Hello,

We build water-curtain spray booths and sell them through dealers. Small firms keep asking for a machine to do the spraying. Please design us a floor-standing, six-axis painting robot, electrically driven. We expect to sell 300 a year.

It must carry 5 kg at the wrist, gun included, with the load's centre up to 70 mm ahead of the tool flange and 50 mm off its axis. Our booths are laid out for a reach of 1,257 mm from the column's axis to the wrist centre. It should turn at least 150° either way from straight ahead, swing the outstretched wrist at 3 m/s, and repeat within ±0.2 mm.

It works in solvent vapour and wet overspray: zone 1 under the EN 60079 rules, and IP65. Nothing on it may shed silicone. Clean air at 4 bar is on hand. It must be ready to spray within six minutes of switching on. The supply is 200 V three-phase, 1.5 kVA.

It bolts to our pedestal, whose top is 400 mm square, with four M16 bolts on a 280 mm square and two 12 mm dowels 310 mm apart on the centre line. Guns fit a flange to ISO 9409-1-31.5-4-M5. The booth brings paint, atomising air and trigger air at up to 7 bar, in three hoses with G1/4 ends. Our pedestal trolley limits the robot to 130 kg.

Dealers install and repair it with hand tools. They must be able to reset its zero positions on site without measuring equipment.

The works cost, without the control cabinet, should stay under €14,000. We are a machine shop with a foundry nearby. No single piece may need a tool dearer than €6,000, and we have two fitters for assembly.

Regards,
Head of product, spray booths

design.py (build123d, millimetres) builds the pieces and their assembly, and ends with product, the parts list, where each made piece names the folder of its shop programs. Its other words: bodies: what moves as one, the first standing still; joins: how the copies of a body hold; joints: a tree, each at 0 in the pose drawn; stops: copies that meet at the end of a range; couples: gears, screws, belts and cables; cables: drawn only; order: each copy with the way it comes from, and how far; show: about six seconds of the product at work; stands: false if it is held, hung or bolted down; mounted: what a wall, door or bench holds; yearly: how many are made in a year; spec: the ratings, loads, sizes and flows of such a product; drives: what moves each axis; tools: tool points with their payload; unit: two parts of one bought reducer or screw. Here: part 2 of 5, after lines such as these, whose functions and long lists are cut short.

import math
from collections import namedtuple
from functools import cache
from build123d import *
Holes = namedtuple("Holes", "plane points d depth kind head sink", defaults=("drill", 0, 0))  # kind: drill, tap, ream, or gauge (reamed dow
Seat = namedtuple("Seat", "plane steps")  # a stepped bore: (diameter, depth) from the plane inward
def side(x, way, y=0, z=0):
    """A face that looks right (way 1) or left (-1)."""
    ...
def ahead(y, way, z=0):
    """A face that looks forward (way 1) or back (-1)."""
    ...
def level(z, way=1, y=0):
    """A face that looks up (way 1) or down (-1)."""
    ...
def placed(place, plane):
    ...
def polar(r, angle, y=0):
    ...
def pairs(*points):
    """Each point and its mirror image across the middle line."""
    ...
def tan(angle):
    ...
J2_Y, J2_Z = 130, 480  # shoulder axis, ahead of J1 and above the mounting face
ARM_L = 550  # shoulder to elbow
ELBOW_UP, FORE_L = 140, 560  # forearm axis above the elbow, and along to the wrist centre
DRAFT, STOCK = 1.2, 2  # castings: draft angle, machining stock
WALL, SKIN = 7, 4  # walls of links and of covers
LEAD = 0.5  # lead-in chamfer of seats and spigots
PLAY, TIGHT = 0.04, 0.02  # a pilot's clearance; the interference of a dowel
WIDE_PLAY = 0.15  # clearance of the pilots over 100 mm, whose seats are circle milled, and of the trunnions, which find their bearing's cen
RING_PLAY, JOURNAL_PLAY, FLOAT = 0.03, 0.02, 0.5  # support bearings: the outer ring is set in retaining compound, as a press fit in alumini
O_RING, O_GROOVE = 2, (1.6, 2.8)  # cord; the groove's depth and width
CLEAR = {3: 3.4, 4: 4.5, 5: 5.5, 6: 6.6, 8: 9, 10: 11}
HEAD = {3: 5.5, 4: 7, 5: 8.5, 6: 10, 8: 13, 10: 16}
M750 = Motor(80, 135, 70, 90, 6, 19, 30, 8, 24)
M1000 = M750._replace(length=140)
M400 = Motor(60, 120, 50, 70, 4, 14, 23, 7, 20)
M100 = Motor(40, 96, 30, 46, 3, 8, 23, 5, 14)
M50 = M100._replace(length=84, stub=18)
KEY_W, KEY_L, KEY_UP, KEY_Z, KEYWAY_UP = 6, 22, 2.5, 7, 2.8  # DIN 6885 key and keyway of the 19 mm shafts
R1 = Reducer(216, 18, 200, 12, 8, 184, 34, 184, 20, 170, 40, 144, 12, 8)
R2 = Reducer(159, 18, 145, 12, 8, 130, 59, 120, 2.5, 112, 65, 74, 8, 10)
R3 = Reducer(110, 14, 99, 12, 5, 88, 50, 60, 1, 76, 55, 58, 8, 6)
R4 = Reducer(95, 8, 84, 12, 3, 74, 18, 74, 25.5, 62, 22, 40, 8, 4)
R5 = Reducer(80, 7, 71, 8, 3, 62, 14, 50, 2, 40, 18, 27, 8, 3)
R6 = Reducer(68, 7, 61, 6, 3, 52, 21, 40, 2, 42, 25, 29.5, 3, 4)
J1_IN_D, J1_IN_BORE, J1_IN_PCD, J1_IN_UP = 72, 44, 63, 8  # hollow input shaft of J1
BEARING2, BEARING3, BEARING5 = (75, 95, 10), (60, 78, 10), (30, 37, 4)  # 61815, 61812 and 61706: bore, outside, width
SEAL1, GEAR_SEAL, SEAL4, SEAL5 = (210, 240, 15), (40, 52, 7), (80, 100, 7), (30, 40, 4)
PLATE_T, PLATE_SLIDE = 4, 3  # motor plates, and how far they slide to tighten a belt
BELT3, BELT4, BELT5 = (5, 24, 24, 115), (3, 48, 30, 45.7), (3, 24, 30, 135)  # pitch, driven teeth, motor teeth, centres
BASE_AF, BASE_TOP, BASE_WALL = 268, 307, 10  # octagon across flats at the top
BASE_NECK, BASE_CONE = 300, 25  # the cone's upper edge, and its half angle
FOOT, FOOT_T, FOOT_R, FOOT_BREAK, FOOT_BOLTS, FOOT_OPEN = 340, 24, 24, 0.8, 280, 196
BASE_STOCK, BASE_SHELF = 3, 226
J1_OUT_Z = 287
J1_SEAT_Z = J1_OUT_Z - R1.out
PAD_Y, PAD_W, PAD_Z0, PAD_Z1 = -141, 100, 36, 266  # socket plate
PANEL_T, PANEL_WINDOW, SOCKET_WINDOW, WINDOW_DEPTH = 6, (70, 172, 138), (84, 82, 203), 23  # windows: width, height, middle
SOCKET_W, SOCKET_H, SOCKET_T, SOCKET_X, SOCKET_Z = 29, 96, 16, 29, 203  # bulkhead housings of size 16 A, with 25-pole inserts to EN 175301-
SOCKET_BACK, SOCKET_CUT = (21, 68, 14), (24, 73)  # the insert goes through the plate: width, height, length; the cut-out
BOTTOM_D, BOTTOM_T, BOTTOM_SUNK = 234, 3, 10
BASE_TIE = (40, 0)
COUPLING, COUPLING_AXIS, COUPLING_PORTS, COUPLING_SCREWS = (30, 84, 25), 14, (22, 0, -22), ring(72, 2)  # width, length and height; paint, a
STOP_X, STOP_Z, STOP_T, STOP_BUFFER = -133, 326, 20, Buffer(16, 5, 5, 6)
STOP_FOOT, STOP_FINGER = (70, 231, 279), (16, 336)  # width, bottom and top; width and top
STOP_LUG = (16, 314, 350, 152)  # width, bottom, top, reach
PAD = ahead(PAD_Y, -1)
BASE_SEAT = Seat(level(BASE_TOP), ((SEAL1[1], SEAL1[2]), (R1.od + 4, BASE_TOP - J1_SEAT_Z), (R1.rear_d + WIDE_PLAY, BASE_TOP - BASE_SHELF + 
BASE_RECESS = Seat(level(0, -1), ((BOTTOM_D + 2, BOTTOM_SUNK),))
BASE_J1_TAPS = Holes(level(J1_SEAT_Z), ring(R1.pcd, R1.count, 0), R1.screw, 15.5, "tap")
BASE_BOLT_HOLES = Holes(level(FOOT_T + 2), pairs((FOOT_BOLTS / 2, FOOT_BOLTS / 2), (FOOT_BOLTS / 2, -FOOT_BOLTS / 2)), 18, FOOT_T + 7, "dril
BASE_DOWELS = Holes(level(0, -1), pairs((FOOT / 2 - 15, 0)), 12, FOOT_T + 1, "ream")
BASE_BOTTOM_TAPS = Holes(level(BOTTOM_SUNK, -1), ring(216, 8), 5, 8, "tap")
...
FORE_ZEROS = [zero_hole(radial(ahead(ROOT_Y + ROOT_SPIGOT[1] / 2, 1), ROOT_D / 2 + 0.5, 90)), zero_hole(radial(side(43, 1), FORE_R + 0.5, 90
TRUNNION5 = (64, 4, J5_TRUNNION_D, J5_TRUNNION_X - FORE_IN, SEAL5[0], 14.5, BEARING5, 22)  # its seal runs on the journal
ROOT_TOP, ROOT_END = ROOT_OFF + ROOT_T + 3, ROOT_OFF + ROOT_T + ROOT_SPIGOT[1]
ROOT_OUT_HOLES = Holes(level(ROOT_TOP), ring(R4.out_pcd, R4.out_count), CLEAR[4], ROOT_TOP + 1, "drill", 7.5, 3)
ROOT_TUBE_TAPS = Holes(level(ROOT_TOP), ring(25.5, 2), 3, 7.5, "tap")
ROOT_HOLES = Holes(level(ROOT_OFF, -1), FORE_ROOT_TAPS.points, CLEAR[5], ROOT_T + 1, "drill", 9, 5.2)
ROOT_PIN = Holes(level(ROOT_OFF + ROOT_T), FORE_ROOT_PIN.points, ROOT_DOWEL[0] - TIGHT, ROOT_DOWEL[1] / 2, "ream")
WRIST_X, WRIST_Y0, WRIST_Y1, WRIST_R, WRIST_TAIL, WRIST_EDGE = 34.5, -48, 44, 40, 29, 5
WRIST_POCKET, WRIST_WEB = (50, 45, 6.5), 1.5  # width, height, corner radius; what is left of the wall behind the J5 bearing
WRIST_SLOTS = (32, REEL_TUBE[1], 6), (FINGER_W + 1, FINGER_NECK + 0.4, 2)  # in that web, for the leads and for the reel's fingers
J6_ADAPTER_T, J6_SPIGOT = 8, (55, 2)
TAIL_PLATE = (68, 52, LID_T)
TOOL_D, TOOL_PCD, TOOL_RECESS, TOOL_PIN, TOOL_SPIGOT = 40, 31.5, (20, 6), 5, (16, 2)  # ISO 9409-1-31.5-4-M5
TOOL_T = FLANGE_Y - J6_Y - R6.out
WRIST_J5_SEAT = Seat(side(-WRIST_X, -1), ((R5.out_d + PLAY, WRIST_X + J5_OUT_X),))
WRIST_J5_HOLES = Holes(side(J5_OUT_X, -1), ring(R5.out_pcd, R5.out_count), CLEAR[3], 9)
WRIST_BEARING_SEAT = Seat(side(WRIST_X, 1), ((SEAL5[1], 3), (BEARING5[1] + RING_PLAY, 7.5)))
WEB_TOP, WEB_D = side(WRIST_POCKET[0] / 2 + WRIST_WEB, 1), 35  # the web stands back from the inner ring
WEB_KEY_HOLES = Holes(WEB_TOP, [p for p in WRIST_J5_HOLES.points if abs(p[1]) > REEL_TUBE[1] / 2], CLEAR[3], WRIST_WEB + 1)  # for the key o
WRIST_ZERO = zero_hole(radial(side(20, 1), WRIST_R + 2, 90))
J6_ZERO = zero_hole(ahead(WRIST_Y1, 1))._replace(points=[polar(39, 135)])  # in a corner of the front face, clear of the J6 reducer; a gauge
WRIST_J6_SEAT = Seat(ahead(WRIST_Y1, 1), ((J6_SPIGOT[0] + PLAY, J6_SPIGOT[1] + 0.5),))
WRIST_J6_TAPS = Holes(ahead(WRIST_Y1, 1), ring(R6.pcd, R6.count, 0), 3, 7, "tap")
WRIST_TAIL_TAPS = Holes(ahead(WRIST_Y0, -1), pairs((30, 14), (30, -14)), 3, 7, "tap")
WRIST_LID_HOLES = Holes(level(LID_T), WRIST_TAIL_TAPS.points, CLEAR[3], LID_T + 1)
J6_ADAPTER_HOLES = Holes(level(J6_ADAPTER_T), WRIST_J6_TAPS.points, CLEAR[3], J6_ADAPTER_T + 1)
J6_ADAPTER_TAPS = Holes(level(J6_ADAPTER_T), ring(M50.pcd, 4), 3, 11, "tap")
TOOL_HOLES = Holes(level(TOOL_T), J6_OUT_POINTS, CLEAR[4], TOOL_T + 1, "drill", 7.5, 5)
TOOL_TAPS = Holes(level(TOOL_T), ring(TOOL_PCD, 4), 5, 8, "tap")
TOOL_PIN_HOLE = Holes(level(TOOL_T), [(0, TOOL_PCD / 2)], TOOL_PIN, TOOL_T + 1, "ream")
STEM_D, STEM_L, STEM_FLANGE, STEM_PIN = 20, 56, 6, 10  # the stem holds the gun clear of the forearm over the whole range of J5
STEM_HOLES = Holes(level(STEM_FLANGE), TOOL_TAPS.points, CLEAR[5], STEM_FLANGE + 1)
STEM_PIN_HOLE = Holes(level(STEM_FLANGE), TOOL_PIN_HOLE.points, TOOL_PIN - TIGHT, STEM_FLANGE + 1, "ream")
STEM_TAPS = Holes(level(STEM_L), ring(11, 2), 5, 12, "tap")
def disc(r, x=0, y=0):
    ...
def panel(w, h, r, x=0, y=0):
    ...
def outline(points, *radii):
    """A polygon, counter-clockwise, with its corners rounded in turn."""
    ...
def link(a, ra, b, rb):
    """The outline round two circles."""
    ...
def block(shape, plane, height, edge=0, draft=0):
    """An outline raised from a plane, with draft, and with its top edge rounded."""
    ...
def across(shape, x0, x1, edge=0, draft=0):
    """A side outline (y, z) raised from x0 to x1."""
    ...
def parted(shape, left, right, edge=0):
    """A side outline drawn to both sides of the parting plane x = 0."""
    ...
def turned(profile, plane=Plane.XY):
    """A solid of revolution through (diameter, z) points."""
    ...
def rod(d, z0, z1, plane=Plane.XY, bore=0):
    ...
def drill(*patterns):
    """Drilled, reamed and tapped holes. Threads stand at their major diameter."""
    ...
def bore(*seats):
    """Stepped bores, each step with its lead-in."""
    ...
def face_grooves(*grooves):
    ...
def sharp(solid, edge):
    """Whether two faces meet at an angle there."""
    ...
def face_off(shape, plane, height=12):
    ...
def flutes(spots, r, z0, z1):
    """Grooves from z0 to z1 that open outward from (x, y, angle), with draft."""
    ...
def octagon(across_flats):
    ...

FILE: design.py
def panel_window(window):
    return panel(*window[:2], 11, 0, window[2])


@cache
def base_skin():
    low, top, spread = -BASE_STOCK, BASE_TOP + BASE_STOCK, 2 * BASE_NECK * tan(DRAFT)
    with BuildPart() as skin:
        add(block(octagon(BASE_AF + spread - 1), level(0), top, draft=DRAFT))
        cone = 2 * TURRET_R + 2 * BASE_NECK * tan(BASE_CONE)
        add(turned([(0, 0), (cone, 0), (2 * TURRET_R, BASE_NECK), (2 * TURRET_R - 0.5, top), (0, top)]), mode=Mode.INTERSECT)
        add(block(panel(FOOT, FOOT, FOOT_R), level(low), FOOT_T - low, 4, 2))
        fillet(skin.faces().sort_by_distance((FOOT / 2 - 15, FOOT / 2 - 15, FOOT_T))[0].inner_wires()[0].edges(), 6)
        pad_y = PAD_Y - STOCK - PAD_Z1 * tan(DRAFT)
        add(block(panel(PAD_W + 14, 30, 8, 0, pad_y + 15), level(0), PAD_Z1 + 2, draft=DRAFT))
    return skin.part


@cache
def base_room():
    a, b, c = (d - 2 * BASE_STOCK for d, _ in BASE_SEAT.steps)
    z1, z2, top = BASE_TOP - SEAL1[2] + BASE_STOCK, J1_SEAT_Z + BASE_STOCK, BASE_TOP + BASE_STOCK + 1
    with BuildPart() as room:
        add(block(octagon(BASE_AF - 2 * BASE_WALL + 2 * (BASE_NECK - FOOT_T) * tan(DRAFT)), level(FOOT_T), BASE_SHELF - FOOT_T, 5, DRAFT))
        add(turned([(0, -BASE_STOCK - 1), (FOOT_OPEN, -BASE_STOCK - 1), (FOOT_OPEN, FOOT_T + 1), (c, FOOT_T + 1), (c, z2), (b, z2), (b, z1), (a, z1), (a, top), (0, top)]))
        add(block(panel(PAD_W + 10, BASE_SHELF - PAD_Z0 + 10, 4, 0, (BASE_SHELF + PAD_Z0) / 2), PAD.offset(-17), 14), mode=Mode.SUBTRACT)
        add(block(disc(10, *BASE_EARTH_TAP.points[0]), BASE_EARTH_TAP.plane.offset(-20), 20), mode=Mode.SUBTRACT)
    return room.part


def make_base():
    with BuildPart() as base:
        add(base_skin())
        add(base_room(), mode=Mode.SUBTRACT)
        face_off(disc(FOOT), level(0, -1))
        chamfer(base.faces().sort_by(Axis.Z)[0].outer_wire().edges(), FOOT_BREAK)
        face_off(disc(FOOT), level(BASE_TOP))
        face_off(panel(200, 300, 0, 0, PAD_Z0 - 2 + 150), PAD)
        for window in (PANEL_WINDOW, SOCKET_WINDOW):
            face_off(panel_window(window), PAD.offset(-WINDOW_DEPTH), WINDOW_DEPTH + 1)
        face_off(panel(160, 100, 0, 0, STOP_FOOT[1] - 3 + 50), BASE_STOP_TAPS.plane)
        bore(BASE_SEAT, BASE_RECESS)
        drill(BASE_J1_TAPS, BASE_BOLT_HOLES, BASE_DOWELS, BASE_BOTTOM_TAPS, BASE_PAD_TAPS, BASE_EARTH_TAP, BASE_STOP_TAPS, BASE_ZERO, BASE_DRAIN_TAP, BASE_DRAIN, BASE_COUPLING_TAPS, BASE_CLAMP_TAPS)
    return base.part


# ================================================================ turret
def corner_outline(inset=0, front=0):
    """The barrel's cable corner, seen from the left."""
    back, low, high, r = CORNER
    return panel(back - inset - front, high - low - 2 * inset, max(r - inset, 5), (back - inset + front) / 2, (high + low) / 2)


def barrel_outline(inset=0):
    with BuildSketch() as shape:
        Circle(BARREL_R - inset)
        add(corner_outline(inset))
    return shape.face()


def blend_outline(inset=0):
    """The barrel's tangent down to the haunch, seen from the left."""
    r, foot, end = BARREL_R - 0.5 - inset, HAUNCH_Z - J2_Z - 14, J2_Y - HAUNCH_Y - 1
    knee = (r - end * math.cos(math.radians(BLEND_SLOPE))) / math.sin(math.radians(BLEND_SLOPE))
    return outline([(40, foot), (end, foot), (end, knee), polar(r, BLEND_SLOPE), polar(r - 30, BLEND_SLOPE + 8)])


def haunch(inset=0, low=DECK_Z - 20):
    """The drum's upper left part, which runs into the barrel."""
    r, top, x, y = TURRET_R - inset, HAUNCH_Z - inset, HAUNCH_X - inset, HAUNCH_Y + inset
    with BuildPart() as body:
        with BuildSketch(Plane.XZ):
            add(outline([(0, low), (r, low), (r, top), (0, top + r * tan(HAUNCH_FALL))], 0, 0, HAUNCH_EDGE - inset))
        revolve(axis=Axis.Z)
        plan = outline([(-140, -140), (x, -140), (x, y), (-CHEEK_X - inset, y), (-CHEEK_X - inset, 40), (-140, 40)], 0, 0, STEP_CORNER + STEP_MARGIN + inset)
        add(block(plan, level(low - 1), top - low + 12), mode=Mode.INTERSECT)
        if not inset:
            chamfer([e for e in body.edges() if sharp(body.part, e) and e.center().Z > low + 1 and e.center().Y < y + 0.1 and e.center().X < -CHEEK_X - 1], 2.5)
    return body.part


def barrel_pocket(grow=0):
    return block(panel(POCKET_W + 2 * grow, 80, POCKET_R + grow, POCKET_X, POCKET_Y + grow - 40), level(J2_Z - 20), 90)


def step_outline():
    """What is milled of the step."""
    x, y = HAUNCH_X + STEP_MARGIN, HAUNCH_Y - STEP_MARGIN
    return outline([(x, -140), (140, -140), (140, y), (x, y)], 0, 0, 0, STEP_CORNER)


def hood_outline(inset=0, front=0, corner=HOOD_CORNER):
    with BuildSketch() as shape:
        Circle(TURRET_R - inset)
        with Locations((0, STEP_Y - 1 - (front or inset))):
            Rectangle(2 * (HOOD_X - inset), 200, align=(Align.CENTER, Align.MAX), mode=Mode.INTERSECT)
        fillet(shape.vertices(), corner)
    return shape.face()


def hood_opening():
    with BuildSketch() as shape:
        add(hood_outline(*STEP_RIM, 5))
        with Locations(*[f[:2] for f in HOOD_FLUTES[:2]]):
            Circle(9, mode=Mode.SUBTRACT)
    return shape.face()


@cache
def turret_skin():
    grow = (-BARREL_X - CHEEK_X) * tan(DRAFT)
    z0, z1, reach = TURRET_Z0 - STOCK - 3, STEP_Z + STOCK + 3, TURRET_R + 10
    steps = outline([(-reach, z0), (reach, z0), (reach, DECK_Z - DECK_BEVEL - 10), (TURRET_R - DECK_BEVEL, DECK_Z), (STEP_Y + 1, DECK_Z), (STEP_Y + 1, z1), (-reach, z1)], 0, 0, 0, 0, 5)
    left = side(-CHEEK_X, -1, J2_Y, J2_Z)
    with BuildPart() as drum:
        add(rod(2 * TURRET_R, z0 - 1, z1 + 1))
        add(parted(steps, -reach, reach) + across(panel(24, 38, 0, STEP_Y + 6, z1 - 21), -CHEEK_X, -reach, draft=DRAFT), mode=Mode.INTERSECT)
    with BuildPart() as blend:
        add(block(blend_outline(-grow), left, -BLEND_X - CHEEK_X, draft=DRAFT))
        fillet(blend.faces().sort_by(Axis.X)[0].edges().sort_by_distance((BLEND_X, HAUNCH_Y, HAUNCH_Z + 40))[0], BLEND_EDGE)
        add(barrel_pocket(), mode=Mode.SUBTRACT)
    with BuildPart() as skin:
        add(drum.part)
        add(haunch())
        for shape in (disc(BARREL_R + grow), corner_outline(-grow)):
            add(block(shape, left, STOCK - BARREL_X - CHEEK_X, draft=DRAFT))
        add(blend.part)
        add(across(link((J2_Y, J2_Z), BOSS_R + 3, LEG[:2], LEG[2]), CHEEK_X, LEG_X, 2, DRAFT))
        add(across(disc(BOSS_R + 0.3, J2_Y, J2_Z), LEG_X - 8, BOSS_X + STOCK, draft=DRAFT))
        add([across(outline([(way * y, z) for y, z in EAR[::way]], *(0, 0, 5, 2.5)[::way]), CHEEK_X, LUG_X - 0.5, 1, DRAFT).moved(at) for way, at in EARS])
        width, low, high, end = STOP_LUG
        add(across(panel(width, high - low, 2, 0, (low + high) / 2), TURRET_R - 4, end, 1.5, DRAFT))
    return skin.part


@cache
def turret_room():
    ring_r, ring_top, gap_r, gap_x = TURRET_RING
    z0, inner = TURRET_Z0 - 8, TURRET_R - WALL
    with BuildPart() as gap:
        add(rod(2 * gap_r, z0, ring_top + 9))
        add(block(panel(2 * gap_x, 100, 0, 0, -100), level(z0), 60), mode=Mode.INTERSECT)
    with BuildPart() as room:
        add(turned([(0, z0), (CASE_D - 5, z0), (CASE_D - 5, CASE_TOP - STOCK), (2 * ring_r, CASE_TOP - STOCK), (2 * ring_r, ring_top), (2 * inner - 12, ring_top), (2 * inner, ring_top + 6),
                    (2 * inner, DECK_Z - 12), (2 * inner - 8, DECK_Z - 8), (0, DECK_Z - 8)]))
        add(gap.part)
        add(block(hood_opening(), level(ring_top + 8), STEP_Z - ring_top))
        add(haunch(WALL, ring_top + 8) & block(panel(140, 140, 0, -70, HAUNCH_Y - 69), level(ring_top), 150))
        for x, roof in ((-140, STEP_T), (HOOD_X, WALL)):  # under the step's rim, and under its closed right side
            add(block(disc(inner) & panel(280, 140, 0, x + 140, STEP_Y - WALL - 70), level(ring_top + 8), STEP_Z - ring_top - 8 - roof))
        add(block(panel(36, 40, 3, -CHEEK_X - WALL - 18, HAUNCH_Y - 19.5), level(ring_top + 8), STEP_Z - ring_top - 8 - WALL))  # the corner between step and haunch
        # left cheek: room for the reducer's flange, the mouth, the bore
        add(block(barrel_outline(WALL - 1), BARREL.offset(BARREL_X - J2_SEAT_X + STOCK), J2_SEAT_X - STOCK - BARREL_X - 16))
        add(across(panel(50, 30, 4, HAUNCH_Y + WALL + 27, HAUNCH_Z - WALL - 14), -CHEEK_X - WALL, BARREL_X + 18) - across(disc(R2.od / 2 + 4, J2_Y, J2_Z), 0, BARREL_X))
        foot, top = (HAUNCH_Y + WALL + 4, HAUNCH_Z - 1), (J2_Y - BARREL_R + 24, HAUNCH_Z + 51)
        add(across(outline([(foot[0], foot[1] - 14), (top[0], foot[1] - 14), top, foot]), POCKET_X - POCKET_W / 2 - 6, BLEND_X + 6.5))  # the rib beside the pocket
        add(block(barrel_outline(WALL + 1), BARREL.offset(BARREL_X + CHEEK_X + WALL), 14) - across(disc(R2.od / 2 + 2, J2_Y, J2_Z), 0, BARREL_X))
        add(block(barrel_outline(17), BARREL.offset(-17), 18 + STOCK))
        add(across(disc(R2.body / 2 - STOCK, J2_Y, J2_Z), 1 - CHEEK_X, J2_SEAT_X - 4))
        # right cheek: cable way up the leg, pocket, bore
        add(across(link((J2_Y - 10, J2_Z - 11), 66, LEG[:2], LEG[2] - WALL - 1), CHEEK_X + 8, LEG_X - 6))
        add(across(disc(BOSS_R - 5, J2_Y, J2_Z), CHEEK_X + 8, LEG_X - 10))
        add(across(disc(TRUNNION2[0] / 2 + 4, J2_Y, J2_Z), CHEEK_X + 7, J2_TRUNNION_X + STOCK), mode=Mode.SUBTRACT)
        add(across(disc(BOSS_R - BOSS_RIM, J2_Y, J2_Z), J2_TRUNNION_X + STOCK, BOSS_X + STOCK + 1))
        add(across(disc(J2_TRUNNION_D / 2 - STOCK, J2_Y, J2_Z), CHEEK_X - 1, J2_TRUNNION_X + 4))
        add([block(panel(31, 30, 6, x, J2_Y), level(J2_Z + end), seat - end) for x, seat, end in EYES], mode=Mode.SUBTRACT)
    return room.part


def make_turret():
    with BuildPart() as turret:
        add(turret_skin())
        add(turret_room(), mode=Mode.SUBTRACT)
        face_off(disc(TURRET_R + 5), level(TURRET_Z0, -1))
        face_off(step_outline(), level(STEP_Z))
        face_off(disc(200), BARREL)
        bore(TURRET_CASE_SEAT, TURRET_J2_SEAT, TURRET_BOSS_FACE, TURRET_TRUNNION_SEAT)
        drill(TURRET_CASE_TAPS, TURRET_DOWEL, TURRET_J2_TAPS, TURRET_COVER_TAPS, TURRET_TRUNNION_TAPS, TURRET_CAP_TAPS, TURRET_HOOD_TAPS)
        drill(TURRET_PLUG_TAP, *TURRET_BUFFER_TAPS, *TURRET_EYE_TAPS, *TURRET_ZEROS)
    return turret.part


# ================================================================ lower arm
LOBE = polar(BELT3[3], FORK_TILT - 90, ARM_L)


def fork_outline(inset=0):
    return link((0, 0), DRUM_R - inset, (0, -BELT3[3]), LOBE_R - inset)


def back_outline(inset=0):
    return panel(BACK_W - 2 * inset, BACK_S[1] - BACK_S[0] - 2 * inset, 8, 0, sum(BACK_S) / 2)


def back_window():
    return panel(BACK_WINDOW[0], BACK_WINDOW[2] - BACK_WINDOW[1], 12, 0, sum(BACK_WINDOW[1:]) / 2)


def fork_slot():
    with BuildPart() as slot:
        add(across(disc(DRUM_R + 3.5, 0, ARM_L), -FORK_IN, FORK_IN))
        add([block(panel(2 * FORK_IN, 100, 0, 0, 10), floor, 100) for floor in FORK_FLOORS])
    return slot.part


def stop_lug(more=0):
    inner, outer = LUG_SPAN
    return panel(LUG_W + 2 * more, outer - inner + 2 * more, 4 + more, 0, (inner + outer) / 2).moved(Rot(0, 0, -LUG_AHEAD))


def rooted_lug():
    foot = ARM_X + 0.5
    with BuildPart() as lug:
        add(across(stop_lug(LUG_ROOT + 0.5), ARM_X - ARM_EDGE, foot, draft=DRAFT))
        add(across(stop_lug(), foot, LUG_X, 2, DRAFT))
        fillet(lug.faces().filter_by(Plane.YZ).sort_by(Axis.X)[1].inner_wires()[0].edges(), LUG_ROOT)
    return lug.part


@cache
def arm_skin():
    pad = placed(Rot(-BACK_TILT, 0, 0), Plane.XY)
    with BuildPart() as skin:
        add(parted(link((0, 0), ARM_R, LOBE, LOBE_R - 1), -ARM_X, ARM_X, ARM_EDGE))
        add(parted(disc(HUB_R), -HUB_X - STOCK, HUB_X + STOCK))
        add(parted(link((0, ARM_L), DRUM_R + 1.7, LOBE, LOBE_R + 1.7), FORK_L - STOCK, FORK_R + STOCK))
        add(parted(panel(12, BACK_S[1] - BACK_S[0] + 4, 2, 5.5 - BACK_OFF - STOCK, sum(BACK_S) / 2), -BACK_W / 2 - 1, BACK_W / 2 + 1).moved(pad.location))
        add(rooted_lug())
        add(parted(outline(FORK_LIP), -FORK_IN, FORK_IN).moved(FORK_FLOORS[1].location))
        add(fork_slot(), mode=Mode.SUBTRACT)
    return skin.part


@cache
def arm_room():
    inner, floor = ARM_X - WALL, J2_OUT_X + HUB_WALL + STOCK
    with BuildPart() as room:
        add(parted(link((0, 0), ARM_R - WALL, LOBE, LOBE_R - WALL - 2), -inner, inner, ARM_EDGE - WALL))
        add(across(disc(CUP_D / 2), floor, -ARM_X), mode=Mode.SUBTRACT)  # cup round the J2 reducer
        add(turned([(0, -1), (CUP_D + 2 * CUP_HAUNCH + 2, -1), (CUP_D - 2, CUP_HAUNCH + 1), (0, CUP_HAUNCH + 1)], side(-inner, 1)), mode=Mode.SUBTRACT)  # its haunch
        add(across(disc(BEARING2[1] / 2 + 9), 27, ARM_X), mode=Mode.SUBTRACT)  # collar round the bearing
        add(across(stop_lug(), -ARM_X, ARM_X), mode=Mode.SUBTRACT)  # the lug runs through to the other wall
        add(across(disc(HUB_CORE_D / 2), 26, HUB_X + STOCK + 1))
        add(across(disc(LOBE_R - WALL, *LOBE), FORK_L + 14, FORK_R - 14))
        add(across(disc(DRUM_R + 10, 0, ARM_L), -100, 100), mode=Mode.SUBTRACT)
        add(block(panel(M400.frame + 4, M400.frame + 6, 8, 0, -BELT3[3]), FORK_LEFT.offset(-16), 17 + STOCK))
        add(block(disc(33, 0, -BELT3[3]), FORK_RIGHT.offset(-16), 17 + STOCK))
        add(block(back_window(), BACK.offset(-14), 16 + STOCK))
        add(across(disc(R3.body / 2 - STOCK, 0, ARM_L), 1 - FORK_IN, FORK_L - STOCK - 1))
        add(across(disc(J3_TRUNNION_D / 2 - STOCK, 0, ARM_L), FORK_IN - 1, FORK_R + STOCK + 1))
        add(across(disc(R2.body / 2 - 2), J2_OUT_X - 5, -HUB_X - STOCK - 1))
    return room.part

def make_lower_arm():
    with BuildPart() as arm:
        add(arm_skin())
        add(arm_room(), mode=Mode.SUBTRACT)
        for way in (1, -1):
            face_off(disc(HUB_R + 3), side(way * HUB_X, way))
        for face in (FORK_LEFT, FORK_RIGHT):
            face_off(fork_outline(-5), face)
        face_off(back_outline(-6), BACK)
        bore(ARM_J2_SEAT, ARM_BEARING_SEAT, ARM_HUB_BORE, ARM_J3_SEAT, ARM_TRUNNION_SEAT)
        drill(ARM_J2_HOLES, ARM_J3_TAPS, ARM_PLATE_TAPS, ARM_TRUNNION_TAPS, ARM_LEFT_TAPS, ARM_RIGHT_TAPS, ARM_BACK_TAPS, ARM_VENTS, ARM_TIE_TAP)
        drill(ARM_GREASE_TAP, ARM_CLIP_TAP, ARM_BUFFER_TAPS, *ARM_ZEROS)
    return arm.part


# ================================================================ elbow
def box_outline(inset=0, drop=0):
    high = BOX_HIGH - drop
    return panel(2 * (BOX_X - inset), high - BOX_LOW - 2 * inset, BOX_EDGE - inset, 0, (high + BOX_LOW) / 2)


def tail_outline(inset=0):
    return box_outline(inset, BOX_DROP)


def box_opening(shape, points):
    with BuildSketch() as opening:
        add(shape(BOX_WALL + 0.5))
        with Locations(*points):
            Circle(7.5, mode=Mode.SUBTRACT)
    return opening.face()


def box_flank(y0, y1, inset):
    low, high = ELBOW_UP + BOX_LOW + inset, ELBOW_UP + BOX_HIGH - inset
    return outline([(y0, low), (y1, low), (y1, high), (BOX_KNEE, high), (y0, high - BOX_DROP * (BOX_KNEE - y0) / (BOX_KNEE - BOX_Y0))], 0, 0, 0, 200)


@cache
def elbow_skin():
    y0, y1, grow = BOX_Y0 - STOCK - 1.2, BOX_Y1 + STOCK + 1.2, 0.6
    with BuildPart() as box:
        add(parted(box_flank(y0, y1, -grow), -BOX_X, BOX_X))
        fillet([e for e in box.edges() if abs(e.center().X) > BOX_X - 1 and y0 + 2 < e.center().Y < y1 - 2], BOX_EDGE)
    with BuildPart() as skin:
        add(box.part)
        add(parted(outline(WEB, 8, 8, 8, 8, 8), -WEB_X, WEB_X, 6))
        add(parted(disc(DRUM_R + 0.6), -DRUM_X - STOCK, DRUM_X + STOCK))
        add([across(disc(8, y, ELBOW_UP + z), BOX_X - 2, BOX_X + 2.5, draft=5) for y, z in ELBOW_CLIP_TAPS.points])
    return skin.part


@cache
def elbow_room():
    floor = J3_OUT_X + DRUM_WALL + STOCK
    with BuildPart() as room:
        add(across(box_flank(BOX_Y0 + 18, BOX_Y1 - 20, BOX_WALL), BOX_WALL - BOX_X, BOX_X - BOX_WALL))
        fillet([e for e in room.edges() if abs(e.center().X) > 1 and BOX_Y0 + 19 < e.center().Y < BOX_Y1 - 21], BOX_EDGE - BOX_WALL)
        add(block(box_opening(tail_outline, ELBOW_TAIL_TAPS.points), BOX_BACK.offset(-19), 24))
        add(block(panel(2 * (BOX_X - BOX_WALL), 88, 0, 0, 3), BOX_BACK.offset(-19), 24))  # flats for the ties
        add(block(box_opening(box_outline, NOSE_POINTS + NOSE_PINS), BOX_FRONT.offset(-21), 26))
        add(across(disc(DRUM_R - WALL - 1), 14 - DRUM_X, DRUM_X - 8, 3))
        add(across(outline(WEB_ROOM, *[5] * len(WEB_ROOM)), WALL + 2 - WEB_X, WEB_X - WALL - 2))
        add(across(disc(R3.body / 2 + 7), floor, -DRUM_X), mode=Mode.SUBTRACT)  # cup round the J3 reducer
        add(across(disc(BEARING3[1] / 2 + 7), 33, DRUM_X), mode=Mode.SUBTRACT)  # collar round the bearing
        add(across(disc(34), 32, DRUM_X + STOCK + 1))
        add(across(disc(R3.body / 2 - 2), J3_OUT_X - 5, -DRUM_X - STOCK - 1))
        add([across(disc(ELBOW_ISLAND_D / 2), *span) for span in ((J3_OUT_X + 1, -DRUM_X), (floor - STOCK - 1, 0))])
    return room.part


def make_elbow():
    with BuildPart() as elbow:
        add(elbow_skin())
        add(elbow_room(), mode=Mode.SUBTRACT)
        for way in (1, -1):
            face_off(disc(DRUM_R + 3), side(way * DRUM_X, way))
        for face in (BOX_BACK, BOX_FRONT):
            face_off(box_outline(-6), face)
        bore(ELBOW_J3_SEAT, ELBOW_BEARING_SEAT)
        drill(ELBOW_J3_HOLES, ELBOW_FIXTURE_HOLES, ELBOW_DATUM, ELBOW_TAIL_TAPS, ELBOW_NOSE_TAPS, ELBOW_NOSE_PINS, ELBOW_CLIP_TAPS, ELBOW_TIE_HOLE, ELBOW_LEFT_HOLES, ELBOW_ZERO)
    return elbow.part


# ================================================================ forearm
def fore_outline(inset=0):
    return link((0, 0), FORE_R - inset, (0, -BELT5[3]), FORE_R - inset)


def tube_section(y, half_w, half_h, full):
    """A section of the forearm: round at fullness 2, squarer above; both halves lean in from the parting."""
    edges = []
    for way in (1, -1):
        points = []
        for k in range(13):
            c, s = math.cos(math.pi * k / 12), math.sin(math.pi * k / 12)
            r = (abs(c / half_h) ** full + abs(s / half_w) ** full) ** (-1 / full)
            points.append(Vector(way * r * s, y, r * c * (1 - r * s * tan(DRAFT) / half_h)))
        lean = [Vector(way, 0, -tan(DRAFT)), Vector(-way, 0, -tan(DRAFT))]
        edges.append(Edge.make_spline(points, [v.normalized() * 14 for v in lean], parameters=list(range(13)), scale=False))
    return Wire(edges)


def tube(inset, y0):
    return Solid.make_loft([tube_section(ROOT_Y + (y if y else y0), w - inset, h - inset, full) for y, w, h, full in TUBE_ROWS])


@cache
def forearm_skin():
    with BuildPart() as skin:
        add(tube(0, -STOCK))
        add(parted(link((0, 0), FORE_R + 1.1, (-BELT5[3], 0), FORE_R + 1.1), -FORE_X - STOCK, FORE_X + STOCK))
        add(block(panel(*REG_PAD[:2], 5, REG_PAD[2]), REG_SEAT.offset(-5), 5 + STOCK, draft=3))
        add(across(panel(200, 200, 0, CROTCH_Y + STOCK + 100), -FORE_IN, FORE_IN), mode=Mode.SUBTRACT)  # the fork's slot
    return skin.part


@cache
def forearm_room():
    wall = CROTCH_Y - CROTCH_T
    with BuildPart() as room:
        add(tube(FORE_WALL, 20))
        add(across(disc(FORE_R - 9, -BELT5[3]) & panel(100, 100, 0, wall - 50), 10 - FORE_X, FORE_X - 10))
        add([block(disc(5.5, *FORE_POINTS[-1]), face.offset(-14), 14) for face in (FORE_LEFT, FORE_RIGHT)], mode=Mode.SUBTRACT)
        add(block(disc(9, *TIE_PAD[:2]), level(TIE_PAD[2]), 8), mode=Mode.SUBTRACT)
        add(rod(ROOT_SPIGOT[0] - 2 * STOCK, -25, STOCK + 1, ahead(ROOT_Y, -1)))
        add(rod(CROTCH_D, -CROTCH_T - 1, STOCK + 1, ahead(CROTCH_Y, 1)))
        add(block(panel(M100.frame + 5, M100.frame + 6, 6, 0, -BELT5[3]), FORE_LEFT.offset(-14), 15 + STOCK))
        add(block(panel(64, 62, 12, 0, -BELT5[3] - 7), FORE_RIGHT.offset(-14), 15 + STOCK))
        add(across(disc(R5.body / 2 - STOCK), 1 - FORE_IN, -FORE_X - STOCK - 1))
        add(across(disc(J5_TRUNNION_D / 2 - STOCK), FORE_IN - 1, FORE_X + STOCK + 1))
    return room.part


def make_forearm():
    with BuildPart() as forearm:
        add(forearm_skin())
        add(forearm_room(), mode=Mode.SUBTRACT)
        for face in (FORE_LEFT, FORE_RIGHT):
            face_off(fore_outline(-4), face)
        face_off(disc(ROOT_D), FORE_ROOT_SEAT.plane)
        face_off(panel(63, 140, 0), FORE_CROTCH_TAPS.plane, 3)
        face_off(panel(*REG_PAD[:2], 0, REG_PAD[2]), REG_SEAT)
        bore(FORE_J5_SEAT, FORE_TRUNNION_SEAT, FORE_ROOT_SEAT)
        drill(FORE_J5_TAPS, FORE_PLATE_TAPS, FORE_TRUNNION_TAPS, FORE_LEFT_TAPS, FORE_RIGHT_TAPS, FORE_CROTCH_TAPS, FORE_REG_TAPS, FORE_VENTS)
        drill(FORE_TIE_HOLE, FORE_TUBE_TAP, FORE_BAND_TAPS, FORE_ROOT_TAPS, FORE_ROOT_PIN, *FORE_ZEROS)
    return forearm.part


# ================================================================ cast covers, with the rim on z = 0
def cover_holes(taps, seat):
    return Holes(level(seat + 3), taps.points, CLEAR[taps.d], seat + 4, "drill", HEAD[taps.d] + 1, 3)


SHOULDER_HOLES, HOOD_HOLES, TAIL_HOLES, CAP_HOLES = (cover_holes(taps, LIP) for taps in (TURRET_COVER_TAPS, TURRET_HOOD_TAPS, ELBOW_TAIL_TAPS, TURRET_CAP_TAPS))
FORK_COVER_HOLES, FORE_COVER_HOLES = (cover_holes(taps, COVER_SEAT) for taps in (ARM_LEFT_TAPS, FORE_LEFT_TAPS))


def fluted(body, spots, top):
    """Skin and room of a cover whose M5 screws lie in flutes."""
    with BuildPart() as skin:
        add(body(0))
        add(flutes(spots, FLUTE_R, LIP + 1, top), mode=Mode.SUBTRACT)
    with BuildPart() as room:
        add(body(SKIN))
        add(flutes(spots, FLUTE_R + SKIN, -STOCK - 2, top), mode=Mode.SUBTRACT)
    return skin.part, room.part


def posted(body, spots, top):
    """Skin and room of a cover whose M4 screws lie in flutes above slim posts."""
    with BuildPart() as skin:
        add(body(0))
        add(flutes(spots, FLUTE_R - 0.7, COVER_SEAT + 1, top), mode=Mode.SUBTRACT)
    with BuildPart() as room:
        add(body(SKIN))
        add(flutes(spots, POST_R - 0.3, -STOCK - 2, COVER_SEAT), mode=Mode.SUBTRACT)
        add(flutes(spots, FLUTE_R + SKIN - 1, COVER_SEAT + 1 - SKIN, top), mode=Mode.SUBTRACT)
    return skin.part, room.part


def grooved(casting, spots, z0, top):
    """Skin and room of a cover with grooves that hold no screw."""
    with BuildPart() as skin:
        add(casting[0])
        add(flutes(spots, GROOVE_R, z0, top), mode=Mode.SUBTRACT)
    with BuildPart() as room:
        add(casting[1])
        add(flutes(spots, GROOVE_R + SKIN - 0.5, -STOCK - 2, top), mode=Mode.SUBTRACT)
    return skin.part, room.part


def dished(shape, inset, height, edge):
    low = -STOCK - bool(inset)
    return block(shape, level(low), height - inset - low, edge - inset, 2)


def machined_cover(casting, *holes):
    skin, room = casting
    with BuildPart() as cover:
        add(skin)
        add(room, mode=Mode.SUBTRACT)
        face_off(disc(300), level(0, -1))
        drill(*holes)
    return cover.part


def shoulder_body(inset):
    low, r, top = -STOCK - bool(inset), BARREL_R - inset, SHOULDER_H - inset
    with BuildPart() as body:
        with BuildSketch(Plane.XZ) as half:
            with BuildLine():
                rim = (r - (top - low) * tan(DRAFT), top)
                Polyline((0, top + SHOULDER_DOME), (0, low), (r, low), rim)
                TangentArc((0, top + SHOULDER_DOME), rim, tangent=(1, 0))
            make_face()
            fillet(half.vertices().sort_by_distance((*rim, 0))[0], SHOULDER_EDGE - inset)
        revolve(axis=Axis.Z)
        add(block(corner_outline(inset, inset), level(low), CORNER_H - inset - low, 9 - inset, DRAFT))
    return body.part


@cache
def shoulder_cover_casting():
    top = SHOULDER_H + SHOULDER_DOME
    return grooved(fluted(shoulder_body, SHOULDER_FLUTES, top), SHOULDER_GROOVES, LIP + 1, top)


def make_shoulder_cover():
    return machined_cover(shoulder_cover_casting(), SHOULDER_HOLES)


def hood_body(inset):
    low, top = -STOCK - bool(inset), HOOD_H - inset
    (bevel_y, bevel), (ramp_x, ramp_y, ramp), (channel_x, channel_r, floor, rise) = HOOD_BEVEL, HOOD_RAMP, HOOD_CHANNEL
    down = lambda y, z, slope: placed(Location((0, y, z), (-slope, 0, 0)), ahead(-60, 1))
    with BuildPart() as body:
        add(block(hood_outline(inset, corner=HOOD_CORNER + 1 - inset), level(low), top - low, draft=DRAFT))
        add(block(panel(200, 80, 0, 0, 40 - inset), down(bevel_y, HOOD_H, bevel), 160), mode=Mode.SUBTRACT)
        cheek = outline([(-100, -inset), (inset - ramp_x, -inset), (inset - ramp_x + 120 * tan(1.6 * DRAFT), 120), (-100, 120)], 0, 5 + inset)
        add(block(cheek, down(ramp_y, HOOD_H, ramp), 240), mode=Mode.SUBTRACT)
        fillet([e for e in body.edges() if sharp(body.part, e) and e.center().Z > 10], HOOD_EDGE - inset)
        add(block(link((-channel_x, channel_r), channel_r + inset, (-channel_x, 60), 2 * channel_r + inset), down(STEP_Y, floor, rise).offset(-100), 200), mode=Mode.SUBTRACT)
    return body.part


@cache
def hood_casting():
    return grooved(fluted(hood_body, HOOD_FLUTES, HOOD_H + 1), HOOD_GROOVES, HOOD_GROOVE_Z, HOOD_H + 1)


def make_hood():
    return machined_cover(hood_casting(), HOOD_HOLES)


def tail_flank(inset):
    """The cover from the side: the facet, the back, the roof."""
    roof, under = BOX_HIGH - BOX_DROP, 12
    corners = [(BOX_LOW - under * tan(TAIL_UNDERCUT), -under), (roof + under * (roof - TAIL_HIGH) / TAIL_H, -under), (TAIL_HIGH, TAIL_H), (BOX_LOW + TAIL_KNEE * tan(TAIL_UNDERCUT), TAIL_KNEE)]
    with BuildSketch() as shape:
        add(outline(corners, 0, 0, TAIL_ROUND, TAIL_KNEE_R))
        if inset:
            offset(amount=-inset)
    return shape.face()


def tail_body(inset):
    low = -STOCK - bool(inset)
    with BuildPart() as body:
        add(across(tail_flank(inset), -BOX_X - 5, BOX_X + 5))
        add(block(panel(2 * (BOX_X - inset), 300, 0), level(low), 2 * TAIL_H, draft=DRAFT), mode=Mode.INTERSECT)
        flanks = body.faces().sort_by(Axis.X)
        fillet([e for f in (flanks[0], flanks[-1]) for e in f.edges() if e.center().Z > low + 0.5], BOX_EDGE - inset)
    return body.part


@cache
def tail_cover_casting():
    """The two lower flutes run on along the facet."""
    skin, room = fluted(tail_body, TAIL_FLUTES, TAIL_H + 6)
    facet = [Plane(Location((x, BOX_LOW, 0), (-TAIL_UNDERCUT, 0, 0))) for x, _, _ in TAIL_FLUTES[:2]]
    return tuple(united([shape], [rod(2 * r, start, 2 * TAIL_KNEE, plane) for plane in facet]) for shape, r, start in ((skin, GROOVE_R, LIP + 8), (room, GROOVE_R + SKIN - 0.5, LIP)))


def make_tail_cover():
    return machined_cover(tail_cover_casting(), TAIL_HOLES)


def cap_outline(inset=0):
    return disc(BOSS_R - inset)


@cache
def cap_casting():
    plain, room = fluted(lambda inset: dished(cap_outline(inset), inset, CAP_H, CAP_EDGE), CAP_FLUTES, CAP_H + 1)
    with BuildPart() as skin:
        add(plain)
        add(block(disc(CAP_BOSS[0] / 2, *CAP_BOSS_AT), level(CAP_H), CAP_BOSS[1] + STOCK, draft=5))
    return skin.part, room


def make_cable_cap():
    with BuildPart() as cap:
        add(machined_cover(cap_casting(), CAP_HOLES, CAP_HOSE_TAPS))
        face_off(disc(CAP_BOSS[0]), CAP_HOSE_TAPS.plane)
    return cap.part


@cache
def fork_cover_casting(height):
    """An elbow cover: a round cap on the axis, and a lower lobe."""
    def body(inset):
        with BuildPart() as shape:
            add(dished(fork_outline(inset), inset, height, COVER_EDGE))
            add(block(disc(DRUM_R - 0.6 - inset), level(0), height + CROWN - inset, COVER_EDGE - inset, 2))
        return shape.part
    return posted(body, FORK_FLUTES, height + CROWN + 1)


def make_belt_cover():
    with BuildPart() as cover:
        add(machined_cover(fork_cover_casting(COVER_H), FORK_COVER_HOLES))
        face_off(disc(BELT_COVER_RELIEF[0] / 2), level(0), BELT_COVER_RELIEF[1])
    return cover.part


def make_fork_cover():
    return machined_cover(fork_cover_casting(LOW_COVER_H), FORK_COVER_HOLES)


@cache
def forearm_cover_casting():
    return posted(lambda inset: dished(fore_outline(inset), inset, COVER_H, FORE_EDGE), FORE_FLUTES, COVER_H + 1)


def make_forearm_cover():
    return machined_cover(forearm_cover_casting(), FORE_COVER_HOLES)


# ================================================================ turned and milled pieces
def teeth(count):
    """Involute spur teeth, 20 degrees, with a tooth on +x."""
    pitch_r = MODULE * count / 2
    base_r, root_r, tip_r = pitch_r * math.cos(math.radians(20)), pitch_r - 1.25 * MODULE, pitch_r + MODULE
    involute = lambda r: math.degrees(math.tan(a := math.acos(min(base_r / r, 1))) - a)
    half = lambda r: 90 / count - math.degrees(BACKLASH / 2 / pitch_r) + involute(pitch_r) - involute(r)
    with BuildSketch() as wheel:
        with BuildLine():
            for k in range(count):
                at = 360 * k / count
                rise, fall = ([polar(r, at + way * half(r)) for r in (root_r, pitch_r, tip_r)] for way in (-1, 1))
                ThreePointArc(*rise)
                Line(rise[2], fall[2])
                ThreePointArc(*fall[::-1])
                Line(fall[0], polar(root_r, at + 360 / count - half(root_r)))
        make_face()
    return wheel.face()


def keyway(d, z0, z1):
    return block(panel(d / 2 + KEYWAY_UP, KEY_W, 0, (d / 2 + KEYWAY_UP) / 2), level(z0), z1 - z0)


def make_pinion():
    top = PINION_W + PINION_HUB
    with BuildPart() as pinion:
        extrude(teeth(PINION_TEETH), amount=PINION_W)
        add(turned([(0, PINION_W), (PINION_HUB_D, PINION_W), (PINION_HUB_D, top - LEAD), (PINION_HUB_D - 2 * LEAD, top), (0, top)]))
        bore(Seat(level(top), ((PINION_BORE, top + 1),)))
        add(keyway(M750.shaft, -1, top + 1), mode=Mode.SUBTRACT)
        drill(PINION_TAP)
    return pinion.part


def make_centre_gear():
    with BuildPart() as gear:
        extrude(teeth(GEAR_TEETH), amount=GEAR_W)
        bore(Seat(level(0, -1), ((J1_IN_D + PLAY, GEAR_PILOT), (J1_IN_BORE, GEAR_W + 1))), Seat(level(GEAR_W), (GEAR_SEAL[1:],)))
        drill(GEAR_HOLES)
    return gear.part


# Turned outlines are (diameter, z) points: the outside, then the bore, each from the lowest end up.
CASE_OUTSIDE = [(SEAL1[0] - 2, CASE_Z0), (SEAL1[0], CASE_Z0 + 3), (SEAL1[0], CASE_Z1), (CASE_D, CASE_Z1), (CASE_D, CASE_TOP - 1), (CASE_D - 2, CASE_TOP)]
CASE_INSIDE = [(R1.out_d + 1, CASE_Z0), (R1.out_d + PLAY, CASE_Z0 + LEAD), (R1.out_d + PLAY, J1_OUT_Z), (CASE_ROOM_D + 2, J1_OUT_Z), (CASE_ROOM_D, CASE_ROOM_Z), (TUBE1[2] + PLAY, CASE_ROOM_Z),
               (TUBE1[2] + PLAY, CASE_TOP - LEAD), (TUBE1[2] + 1, CASE_TOP)]
ADAPTER_OUTSIDE = [(R2.od - 1, 0), (R2.od, LEAD), (R2.od, ADAPTER_T - LEAD), (R2.od - 1, ADAPTER_T)]
ADAPTER_INSIDE = [(R2.rear_d + 1, 0), (R2.rear_d + PLAY, LEAD), (R2.rear_d + PLAY, R2.rear + 1.5), (M1000.pilot + PLAY, R2.rear + 1.5), (M1000.pilot + PLAY, ADAPTER_T - LEAD), (M1000.pilot + 1, ADAPTER_T)]
ROOT_OUTSIDE = [(SEAL4[0] - 1, -ROOT_SKIRT), (SEAL4[0], 1 - ROOT_SKIRT), (SEAL4[0], ROOT_OFF), (ROOT_D - 1, ROOT_OFF), (ROOT_D, ROOT_OFF + LEAD), (ROOT_D, ROOT_OFF + ROOT_T),
                (ROOT_SPIGOT[0], ROOT_OFF + ROOT_T), (ROOT_SPIGOT[0], ROOT_END - LEAD), (ROOT_SPIGOT[0] - 1, ROOT_END)]
ROOT_INSIDE = [(R4.body + 1.5, -ROOT_SKIRT), (R4.body + 1.5, -3), (R4.out_d + 1, -3), (R4.out_d + PLAY, LEAD - 3), (R4.out_d + PLAY, 0), (TUBE4[0], 0), (TUBE4[0], ROOT_TOP - LEAD), (TUBE4[0] + 1, ROOT_TOP),
               (ROOT_SPIGOT[2], ROOT_TOP), (ROOT_SPIGOT[2], ROOT_END - LEAD), (ROOT_SPIGOT[2] + 1, ROOT_END)]
J6_OUTSIDE = [(J6_SPIGOT[0] - 1, -J6_SPIGOT[1]), (J6_SPIGOT[0], LEAD - J6_SPIGOT[1]), (J6_SPIGOT[0], 0), (R6.od, 0), (R6.od, J6_ADAPTER_T - LEAD), (R6.od - 1, J6_ADAPTER_T)]
J6_INSIDE = [(M50.pilot + 1, -J6_SPIGOT[1]), (M50.pilot + PLAY, LEAD - J6_SPIGOT[1]), (M50.pilot + PLAY, J6_ADAPTER_T - R6.rear - 0.5), (R6.rear_d + PLAY, J6_ADAPTER_T - R6.rear - 0.5),
             (R6.rear_d + PLAY, J6_ADAPTER_T - LEAD), (R6.rear_d + 1, J6_ADAPTER_T)]
TOOL_OUTSIDE = [(TOOL_SPIGOT[0] - 1, -TOOL_SPIGOT[1]), (TOOL_SPIGOT[0], LEAD - TOOL_SPIGOT[1]), (TOOL_SPIGOT[0], 0), (TOOL_D - 1, 0), (TOOL_D, LEAD), (TOOL_D, TOOL_T - LEAD), (TOOL_D - 1, TOOL_T)]
TOOL_SEAT = Seat(level(TOOL_T), (TOOL_RECESS,))
STEM_SPIGOT = TOOL_RECESS[0] - PLAY
STEM_OUTSIDE = [(STEM_SPIGOT - 1, -4), (STEM_SPIGOT, LEAD - 4), (STEM_SPIGOT, 0), (TOOL_D - 1, 0), (TOOL_D, LEAD), (TOOL_D, STEM_FLANGE - LEAD), (TOOL_D - 1, STEM_FLANGE),
                (STEM_D + 2, STEM_FLANGE), (STEM_D, STEM_FLANGE + 1), (STEM_D, STEM_L - LEAD), (STEM_D - 1, STEM_L)]
HUB_PLATE_OUTSIDE = [(HUB_SPIGOT[0] - 1, -HUB_SPIGOT[1]), (HUB_SPIGOT[0], LEAD - HUB_SPIGOT[1]), (HUB_SPIGOT[0], 0), (HUB_PLATE_D, 0), (HUB_PLATE_D, CLAMP_T - LEAD), (HUB_PLATE_D - 1, CLAMP_T)]


def trunnion_outlines(flange_d, flange_t, pilot_d, pilot_l, land_d, land_end, bearing, bore_d):
    end, journal, shoulder = -land_end - bearing[2], bearing[0] - JOURNAL_PLAY, FLOAT - land_end
    land = [(journal, shoulder), (land_d - 1, shoulder), (land_d, shoulder + 1), (land_d, -pilot_l)] if land_d > bearing[0] else [(journal, -pilot_l)]
    outside = [(journal - 1, end), (journal, end + LEAD), *land, (pilot_d - 1, -pilot_l), (pilot_d, LEAD - pilot_l), (pilot_d, 0), (flange_d, 0), (flange_d, flange_t - LEAD), (flange_d - 1, flange_t)]
    return outside, [(bore_d + 3, end), (bore_d, end + 1.5), (bore_d, flange_t - 2), (bore_d + 4, flange_t)]


def trunnion_holes(sizes, taps):
    return Holes(level(sizes[1]), taps.points, CLEAR[taps.d], sizes[1] + 1)


def trunnion_groove(sizes):
    """Diameter of the O-ring groove's floor, and its two flanks."""
    return sizes[2] - 2 * O_GROOVE[0], (-sizes[3] - O_GROOVE[1]) / 2, (O_GROOVE[1] - sizes[3]) / 2

def j1_tube_outlines():
    collar_d, collar_h, pilot_d, pilot_l, land_d, land_end, _, bore_d = TUBE1
    outside = [(land_d - 2.4, -TUBE1_L), (land_d - 1, 2 - TUBE1_L), (land_d - 1, -land_end - 2), (land_d, -land_end), (land_d, -pilot_l), (pilot_d - 1, -pilot_l), (pilot_d, LEAD - pilot_l),
               (pilot_d, 0), (collar_d, 0), (collar_d, collar_h)]
    return outside, [(bore_d + 1.2, -TUBE1_L), (bore_d, 0.6 - TUBE1_L), (bore_d, collar_h - 2), (bore_d + 4, collar_h)]


def tube_outlines(d, bore_d, collar_d, collar_h, seat, length):
    outside = [(d - 1.2, -length), (d - 0.6, 0.3 - length), (d - 0.6, -seat - 1), (d - WIDE_PLAY, -seat), (d - WIDE_PLAY, 0), (collar_d, 0), (collar_d, collar_h)]
    return outside, [(bore_d + 0.8, -length), (bore_d, 0.4 - length), (bore_d, collar_h - 1), (bore_d + 2, collar_h)]


def collar_holes(sizes, taps):
    return Holes(level(sizes[3]), taps.points, CLEAR[taps.d], sizes[3] + 1)


def revolved(outside, inside, *holes, seats=(), groove=None, grooves=()):
    with BuildPart() as piece:
        add(turned(outside + inside[::-1]))
        if groove:
            add(rod(groove[0] + 10, *groove[1:], bore=groove[0]), mode=Mode.SUBTRACT)
        if grooves:
            face_grooves(*grooves)
        bore(*seats)
        drill(*holes)
    return piece.part


def make_gear_case():
    return revolved(CASE_OUTSIDE, CASE_INSIDE, CASE_OUT_TAPS, CASE_RIM_HOLES, CASE_MOTOR_TAPS, CASE_GREASE_TAP, CASE_TUBE_TAPS, CASE_TIE_TAP, CASE_DOWEL,
                    seats=[CASE_MOTOR_SEAT], groove=CASE_RIM_GROOVE, grooves=[CASE_MOTOR_GROOVE])


def make_j1_tube():
    return revolved(*j1_tube_outlines(), trunnion_holes(TUBE1, CASE_TUBE_TAPS), groove=trunnion_groove(TUBE1))


def make_j4_tube():
    return revolved(*tube_outlines(*TUBE4), collar_holes(TUBE4, ROOT_TUBE_TAPS))


def make_j2_adapter():
    return revolved(ADAPTER_OUTSIDE, ADAPTER_INSIDE, ADAPTER_HOLES, ADAPTER_TAPS, grooves=ADAPTER_GROOVES)


def make_j2_hub_plate():
    return revolved(HUB_PLATE_OUTSIDE, [(0, -HUB_SPIGOT[1]), (0, CLAMP_T)], HUB_PLATE_HOLES)


def make_j2_trunnion():
    return revolved(*trunnion_outlines(*TRUNNION2), trunnion_holes(TRUNNION2, TURRET_TRUNNION_TAPS), groove=trunnion_groove(TRUNNION2))


def make_j3_trunnion():
    return revolved(*trunnion_outlines(*TRUNNION3), trunnion_holes(TRUNNION3, ARM_TRUNNION_TAPS), groove=trunnion_groove(TRUNNION3))


def make_j5_trunnion():
    return revolved(*trunnion_outlines(*TRUNNION5), trunnion_holes(TRUNNION5, FORE_TRUNNION_TAPS), groove=trunnion_groove(TRUNNION5))


def make_forearm_flange():
    return revolved(ROOT_OUTSIDE, ROOT_INSIDE, ROOT_OUT_HOLES, ROOT_TUBE_TAPS, ROOT_HOLES, ROOT_PIN)


def make_j6_adapter():
    return revolved(J6_OUTSIDE, J6_INSIDE, J6_ADAPTER_HOLES, J6_ADAPTER_TAPS)


def make_tool_flange():
    return revolved(TOOL_OUTSIDE, [(0, -TOOL_SPIGOT[1]), (0, TOOL_T)], TOOL_HOLES, TOOL_TAPS, TOOL_PIN_HOLE, seats=[TOOL_SEAT])


def make_gun_stem():
    return revolved(STEM_OUTSIDE, [(0, STEM_OUTSIDE[0][1]), (0, STEM_L)], STEM_HOLES, STEM_PIN_HOLE, STEM_TAPS)


def nose_pin_slot():
    with BuildSketch() as shape:
        with Locations(NOSE_PINS[1]):
            SlotOverall(*NOSE_PIN_SLOT[:2])
    return shape.face()


def make_nose_plate():
    with BuildPart() as nose:
        extrude(box_outline(), amount=NOSE_T)
        chamfer(nose.faces().sort_by(Axis.Z)[-1].edges(), NOSE_EDGE)
        bore(NOSE_BORE)
        face_off(nose_pin_slot(), NOSE_PIN_HOLE.plane.offset(-NOSE_PIN_SLOT[2]))
        drill(NOSE_J4_TAPS, NOSE_HOLES, NOSE_PLATE_TAPS, NOSE_PIN_HOLE, NOSE_ZERO)
    return nose.part


def coupling_outline():
    return panel(*COUPLING[:2], 2)


def make_hose_coupling():
    with BuildPart() as coupling:
        extrude(coupling_outline(), amount=COUPLING[2])
        drill(COUPLING_HOLES, COUPLING_INLETS, COUPLING_OUTLETS, COUPLING_WAYS)
    return coupling.part


def make_j5_reel():
    """Its axis is z, measured from the middle of the wrist."""
    (d, bore_d), (flange_d, under) = REEL_TUBE, REEL_FLANGE
    barb, foot, floor, top = WRIST_POCKET[0] / 2 - 0.1, WRIST_POCKET[0] / 2 + WRIST_WEB, under + REEL_WALL, BAND_X + BAND_W / 2
    wall_d = 2 * WRAP_R - BAND_T
    with BuildPart() as reel:
        add(turned([(bore_d, barb - 2), (FINGER_NECK - 0.4, barb - 2), (d, barb - 0.4), (d, barb), (FINGER_NECK, barb), (FINGER_NECK, foot), (d, foot), (d, under - 1.5), (d + 3, under),
                    (flange_d, under), (flange_d, floor), (wall_d, floor), (wall_d, top + 0.2), (flange_d - 2, top + 0.2), (flange_d - 2, top + 1.7), (wall_d - 2 * REEL_WALL, top + 1.7),
                    (wall_d - 2 * REEL_WALL, floor), (bore_d + 4, floor), (bore_d, under)]))
        for way in (1, -1):
            face_off(panel(d, 2 * d, 0, way * (FINGER_W + d) / 2), level(0), foot)
            face_off(panel(0.8, 2 * d, 0, way * (FINGER_W + 0.8) / 2), level(0), barb + FINGER_L)
        face_off(outline([(0, 0), *(polar(flange_d, a) for a in REEL_WINDOW[::-1])]), level(floor), top)
        for z, height in ((top - BAND_W - 1.4, 1.4), (top, 5)):  # for the strap
            face_off(panel(16, 5.4, 0, WRAP_R).moved(Rot(0, 0, REEL_TIE_WAY)), level(z), height)
    return reel.part


def wrist_outline(longer=0):
    slope = (WRIST_TAIL - WRIST_R - 3) / WRIST_Y0
    corners = [(WRIST_Y1 + longer, WRIST_X), (26, WRIST_X), (0, WRIST_R + 3), (WRIST_Y0 - longer, WRIST_TAIL - longer * slope)]
    return outline([*corners, *((y, -z) for y, z in corners[::-1])], 0, 30, 36, 0, 0, 36, 30)


def wrist_pocket():
    return panel(*WRIST_POCKET)


@cache
def wrist_skin():
    longer = STOCK + (WRIST_X + STOCK) * tan(DRAFT)
    with BuildPart() as skin:
        add(parted(wrist_outline(longer), -WRIST_X - STOCK, WRIST_X + STOCK))
        fillet([e for e in skin.edges() if abs(e.center().X) > WRIST_X and abs(e.center().Z) > 1], WRIST_EDGE)
    return skin.part


@cache
def wrist_room():
    width, height, r = WRIST_POCKET
    return block(panel(width - 2 * STOCK, height - 2 * STOCK, r), ahead(WRIST_Y0 - 2 * STOCK, 1), WRIST_Y1 - WRIST_Y0 + 4 * STOCK)


def make_wrist_body():
    with BuildPart() as body:
        add(wrist_skin())
        for face in (side(WRIST_X, 1), side(-WRIST_X, -1), WRIST_J6_TAPS.plane, WRIST_TAIL_TAPS.plane):
            face_off(disc(100), face)
        face_off(wrist_pocket(), ahead(WRIST_Y0 - 1, 1), WRIST_Y1 - WRIST_Y0 + 2)
        bore(WRIST_J5_SEAT, WRIST_BEARING_SEAT, WRIST_J6_SEAT)
        face_off(disc(WEB_D / 2), WEB_TOP)
        for slot in WRIST_SLOTS:
            face_off(panel(*slot), side(0, 1), WRIST_X)
        drill(WRIST_J5_HOLES, WEB_KEY_HOLES, WRIST_J6_TAPS, WRIST_TAIL_TAPS, WRIST_ZERO, J6_ZERO)
    return body.part


# ================================================================ sheet pieces and gaskets
def pierced(shape, points=(), d=0, *openings):
    with BuildSketch() as flat:
        add(shape)
        add(list(openings), mode=Mode.SUBTRACT) if openings else None
        with Locations(*points):
            Circle(d / 2, mode=Mode.SUBTRACT)
    return flat.face()


def plate(flat, thickness, *holes):
    with BuildPart() as piece:
        extrude(flat, amount=thickness, dir=(0, 0, 1))
        drill(*holes)
    return piece.part


def panel_outline():
    return panel(PAD_W, PAD_Z1 - PAD_Z0, 6, 0, (PAD_Z0 + PAD_Z1) / 2)


def socket_opening(x=0, y=0):
    return panel(*SOCKET_CUT, 3, x, y)


def socket_plate_flat():
    return pierced(panel_outline(), BASE_PAD_TAPS.points, CLEAR[5], *(socket_opening(*p) for p in pairs((SOCKET_X, SOCKET_Z))))


def make_socket_plate():
    return plate(socket_plate_flat(), PANEL_T, PANEL_SOCKET_TAPS, PANEL_BOARD_TAPS, PANEL_PORTS, PANEL_SAFE_TAP, PANEL_PACK_TAP)


def bottom_plate_flat():
    return pierced(disc(BOTTOM_D / 2), BASE_BOTTOM_TAPS.points, CLEAR[5], disc(CLEAR[4] / 2, *BASE_TIE))


def make_bottom_plate():
    return plate(bottom_plate_flat(), BOTTOM_T)


def stop_finger_flat():
    (foot, low, high), (width, top) = STOP_FOOT, STOP_FINGER
    half = [(foot / 2, low), (foot / 2, high), (width / 2, high), (width / 2, top)]
    return outline([*half, *((-x, y) for x, y in half[::-1])], 5, 5, 4, 1.5, 1.5, 4, 5, 5)


def make_stop_finger():
    return plate(stop_finger_flat(), STOP_T, STOP_HOLES, STOP_BUFFER_TAPS[0])


def clamp_ring_flat():
    return pierced(disc(CLAMP_RING[0] / 2), ELBOW_J3_HOLES.points, ELBOW_J3_HOLES.d, disc(CLAMP_RING[1] / 2))


def make_j3_clamp_ring():
    return plate(clamp_ring_flat(), CLAMP_T)


def arm_cover_flat():
    return pierced(back_outline(), [*ARM_BACK_TAPS.points, ARM_TIE], CLEAR[4])


def make_arm_cover():
    return plate(arm_cover_flat(), BACK_T)


def fork_lid_flat():
    return panel(*CROTCH_PLATE[:2], 12)


def make_fork_lid():
    return plate(fork_lid_flat(), CROTCH_PLATE[2], FORK_LID_HOLES)


def wrist_lid_flat():
    return panel(*TAIL_PLATE[:2], 5)


def make_wrist_lid():
    return plate(wrist_lid_flat(), TAIL_PLATE[2], WRIST_LID_HOLES)


def motor_plate_flat(shape, slots, motor, y=0, vents=()):
    with BuildSketch() as flat:
        add(shape)
        with Locations(*slots):
            SlotCenterToCenter(PLATE_SLIDE, CLEAR[4], rotation=90, mode=Mode.SUBTRACT)
        add([disc(motor.pilot / 2 + 0.15, 0, y), *(disc(VENT_D / 2, *p) for p in vents)], mode=Mode.SUBTRACT)
    return flat.face()
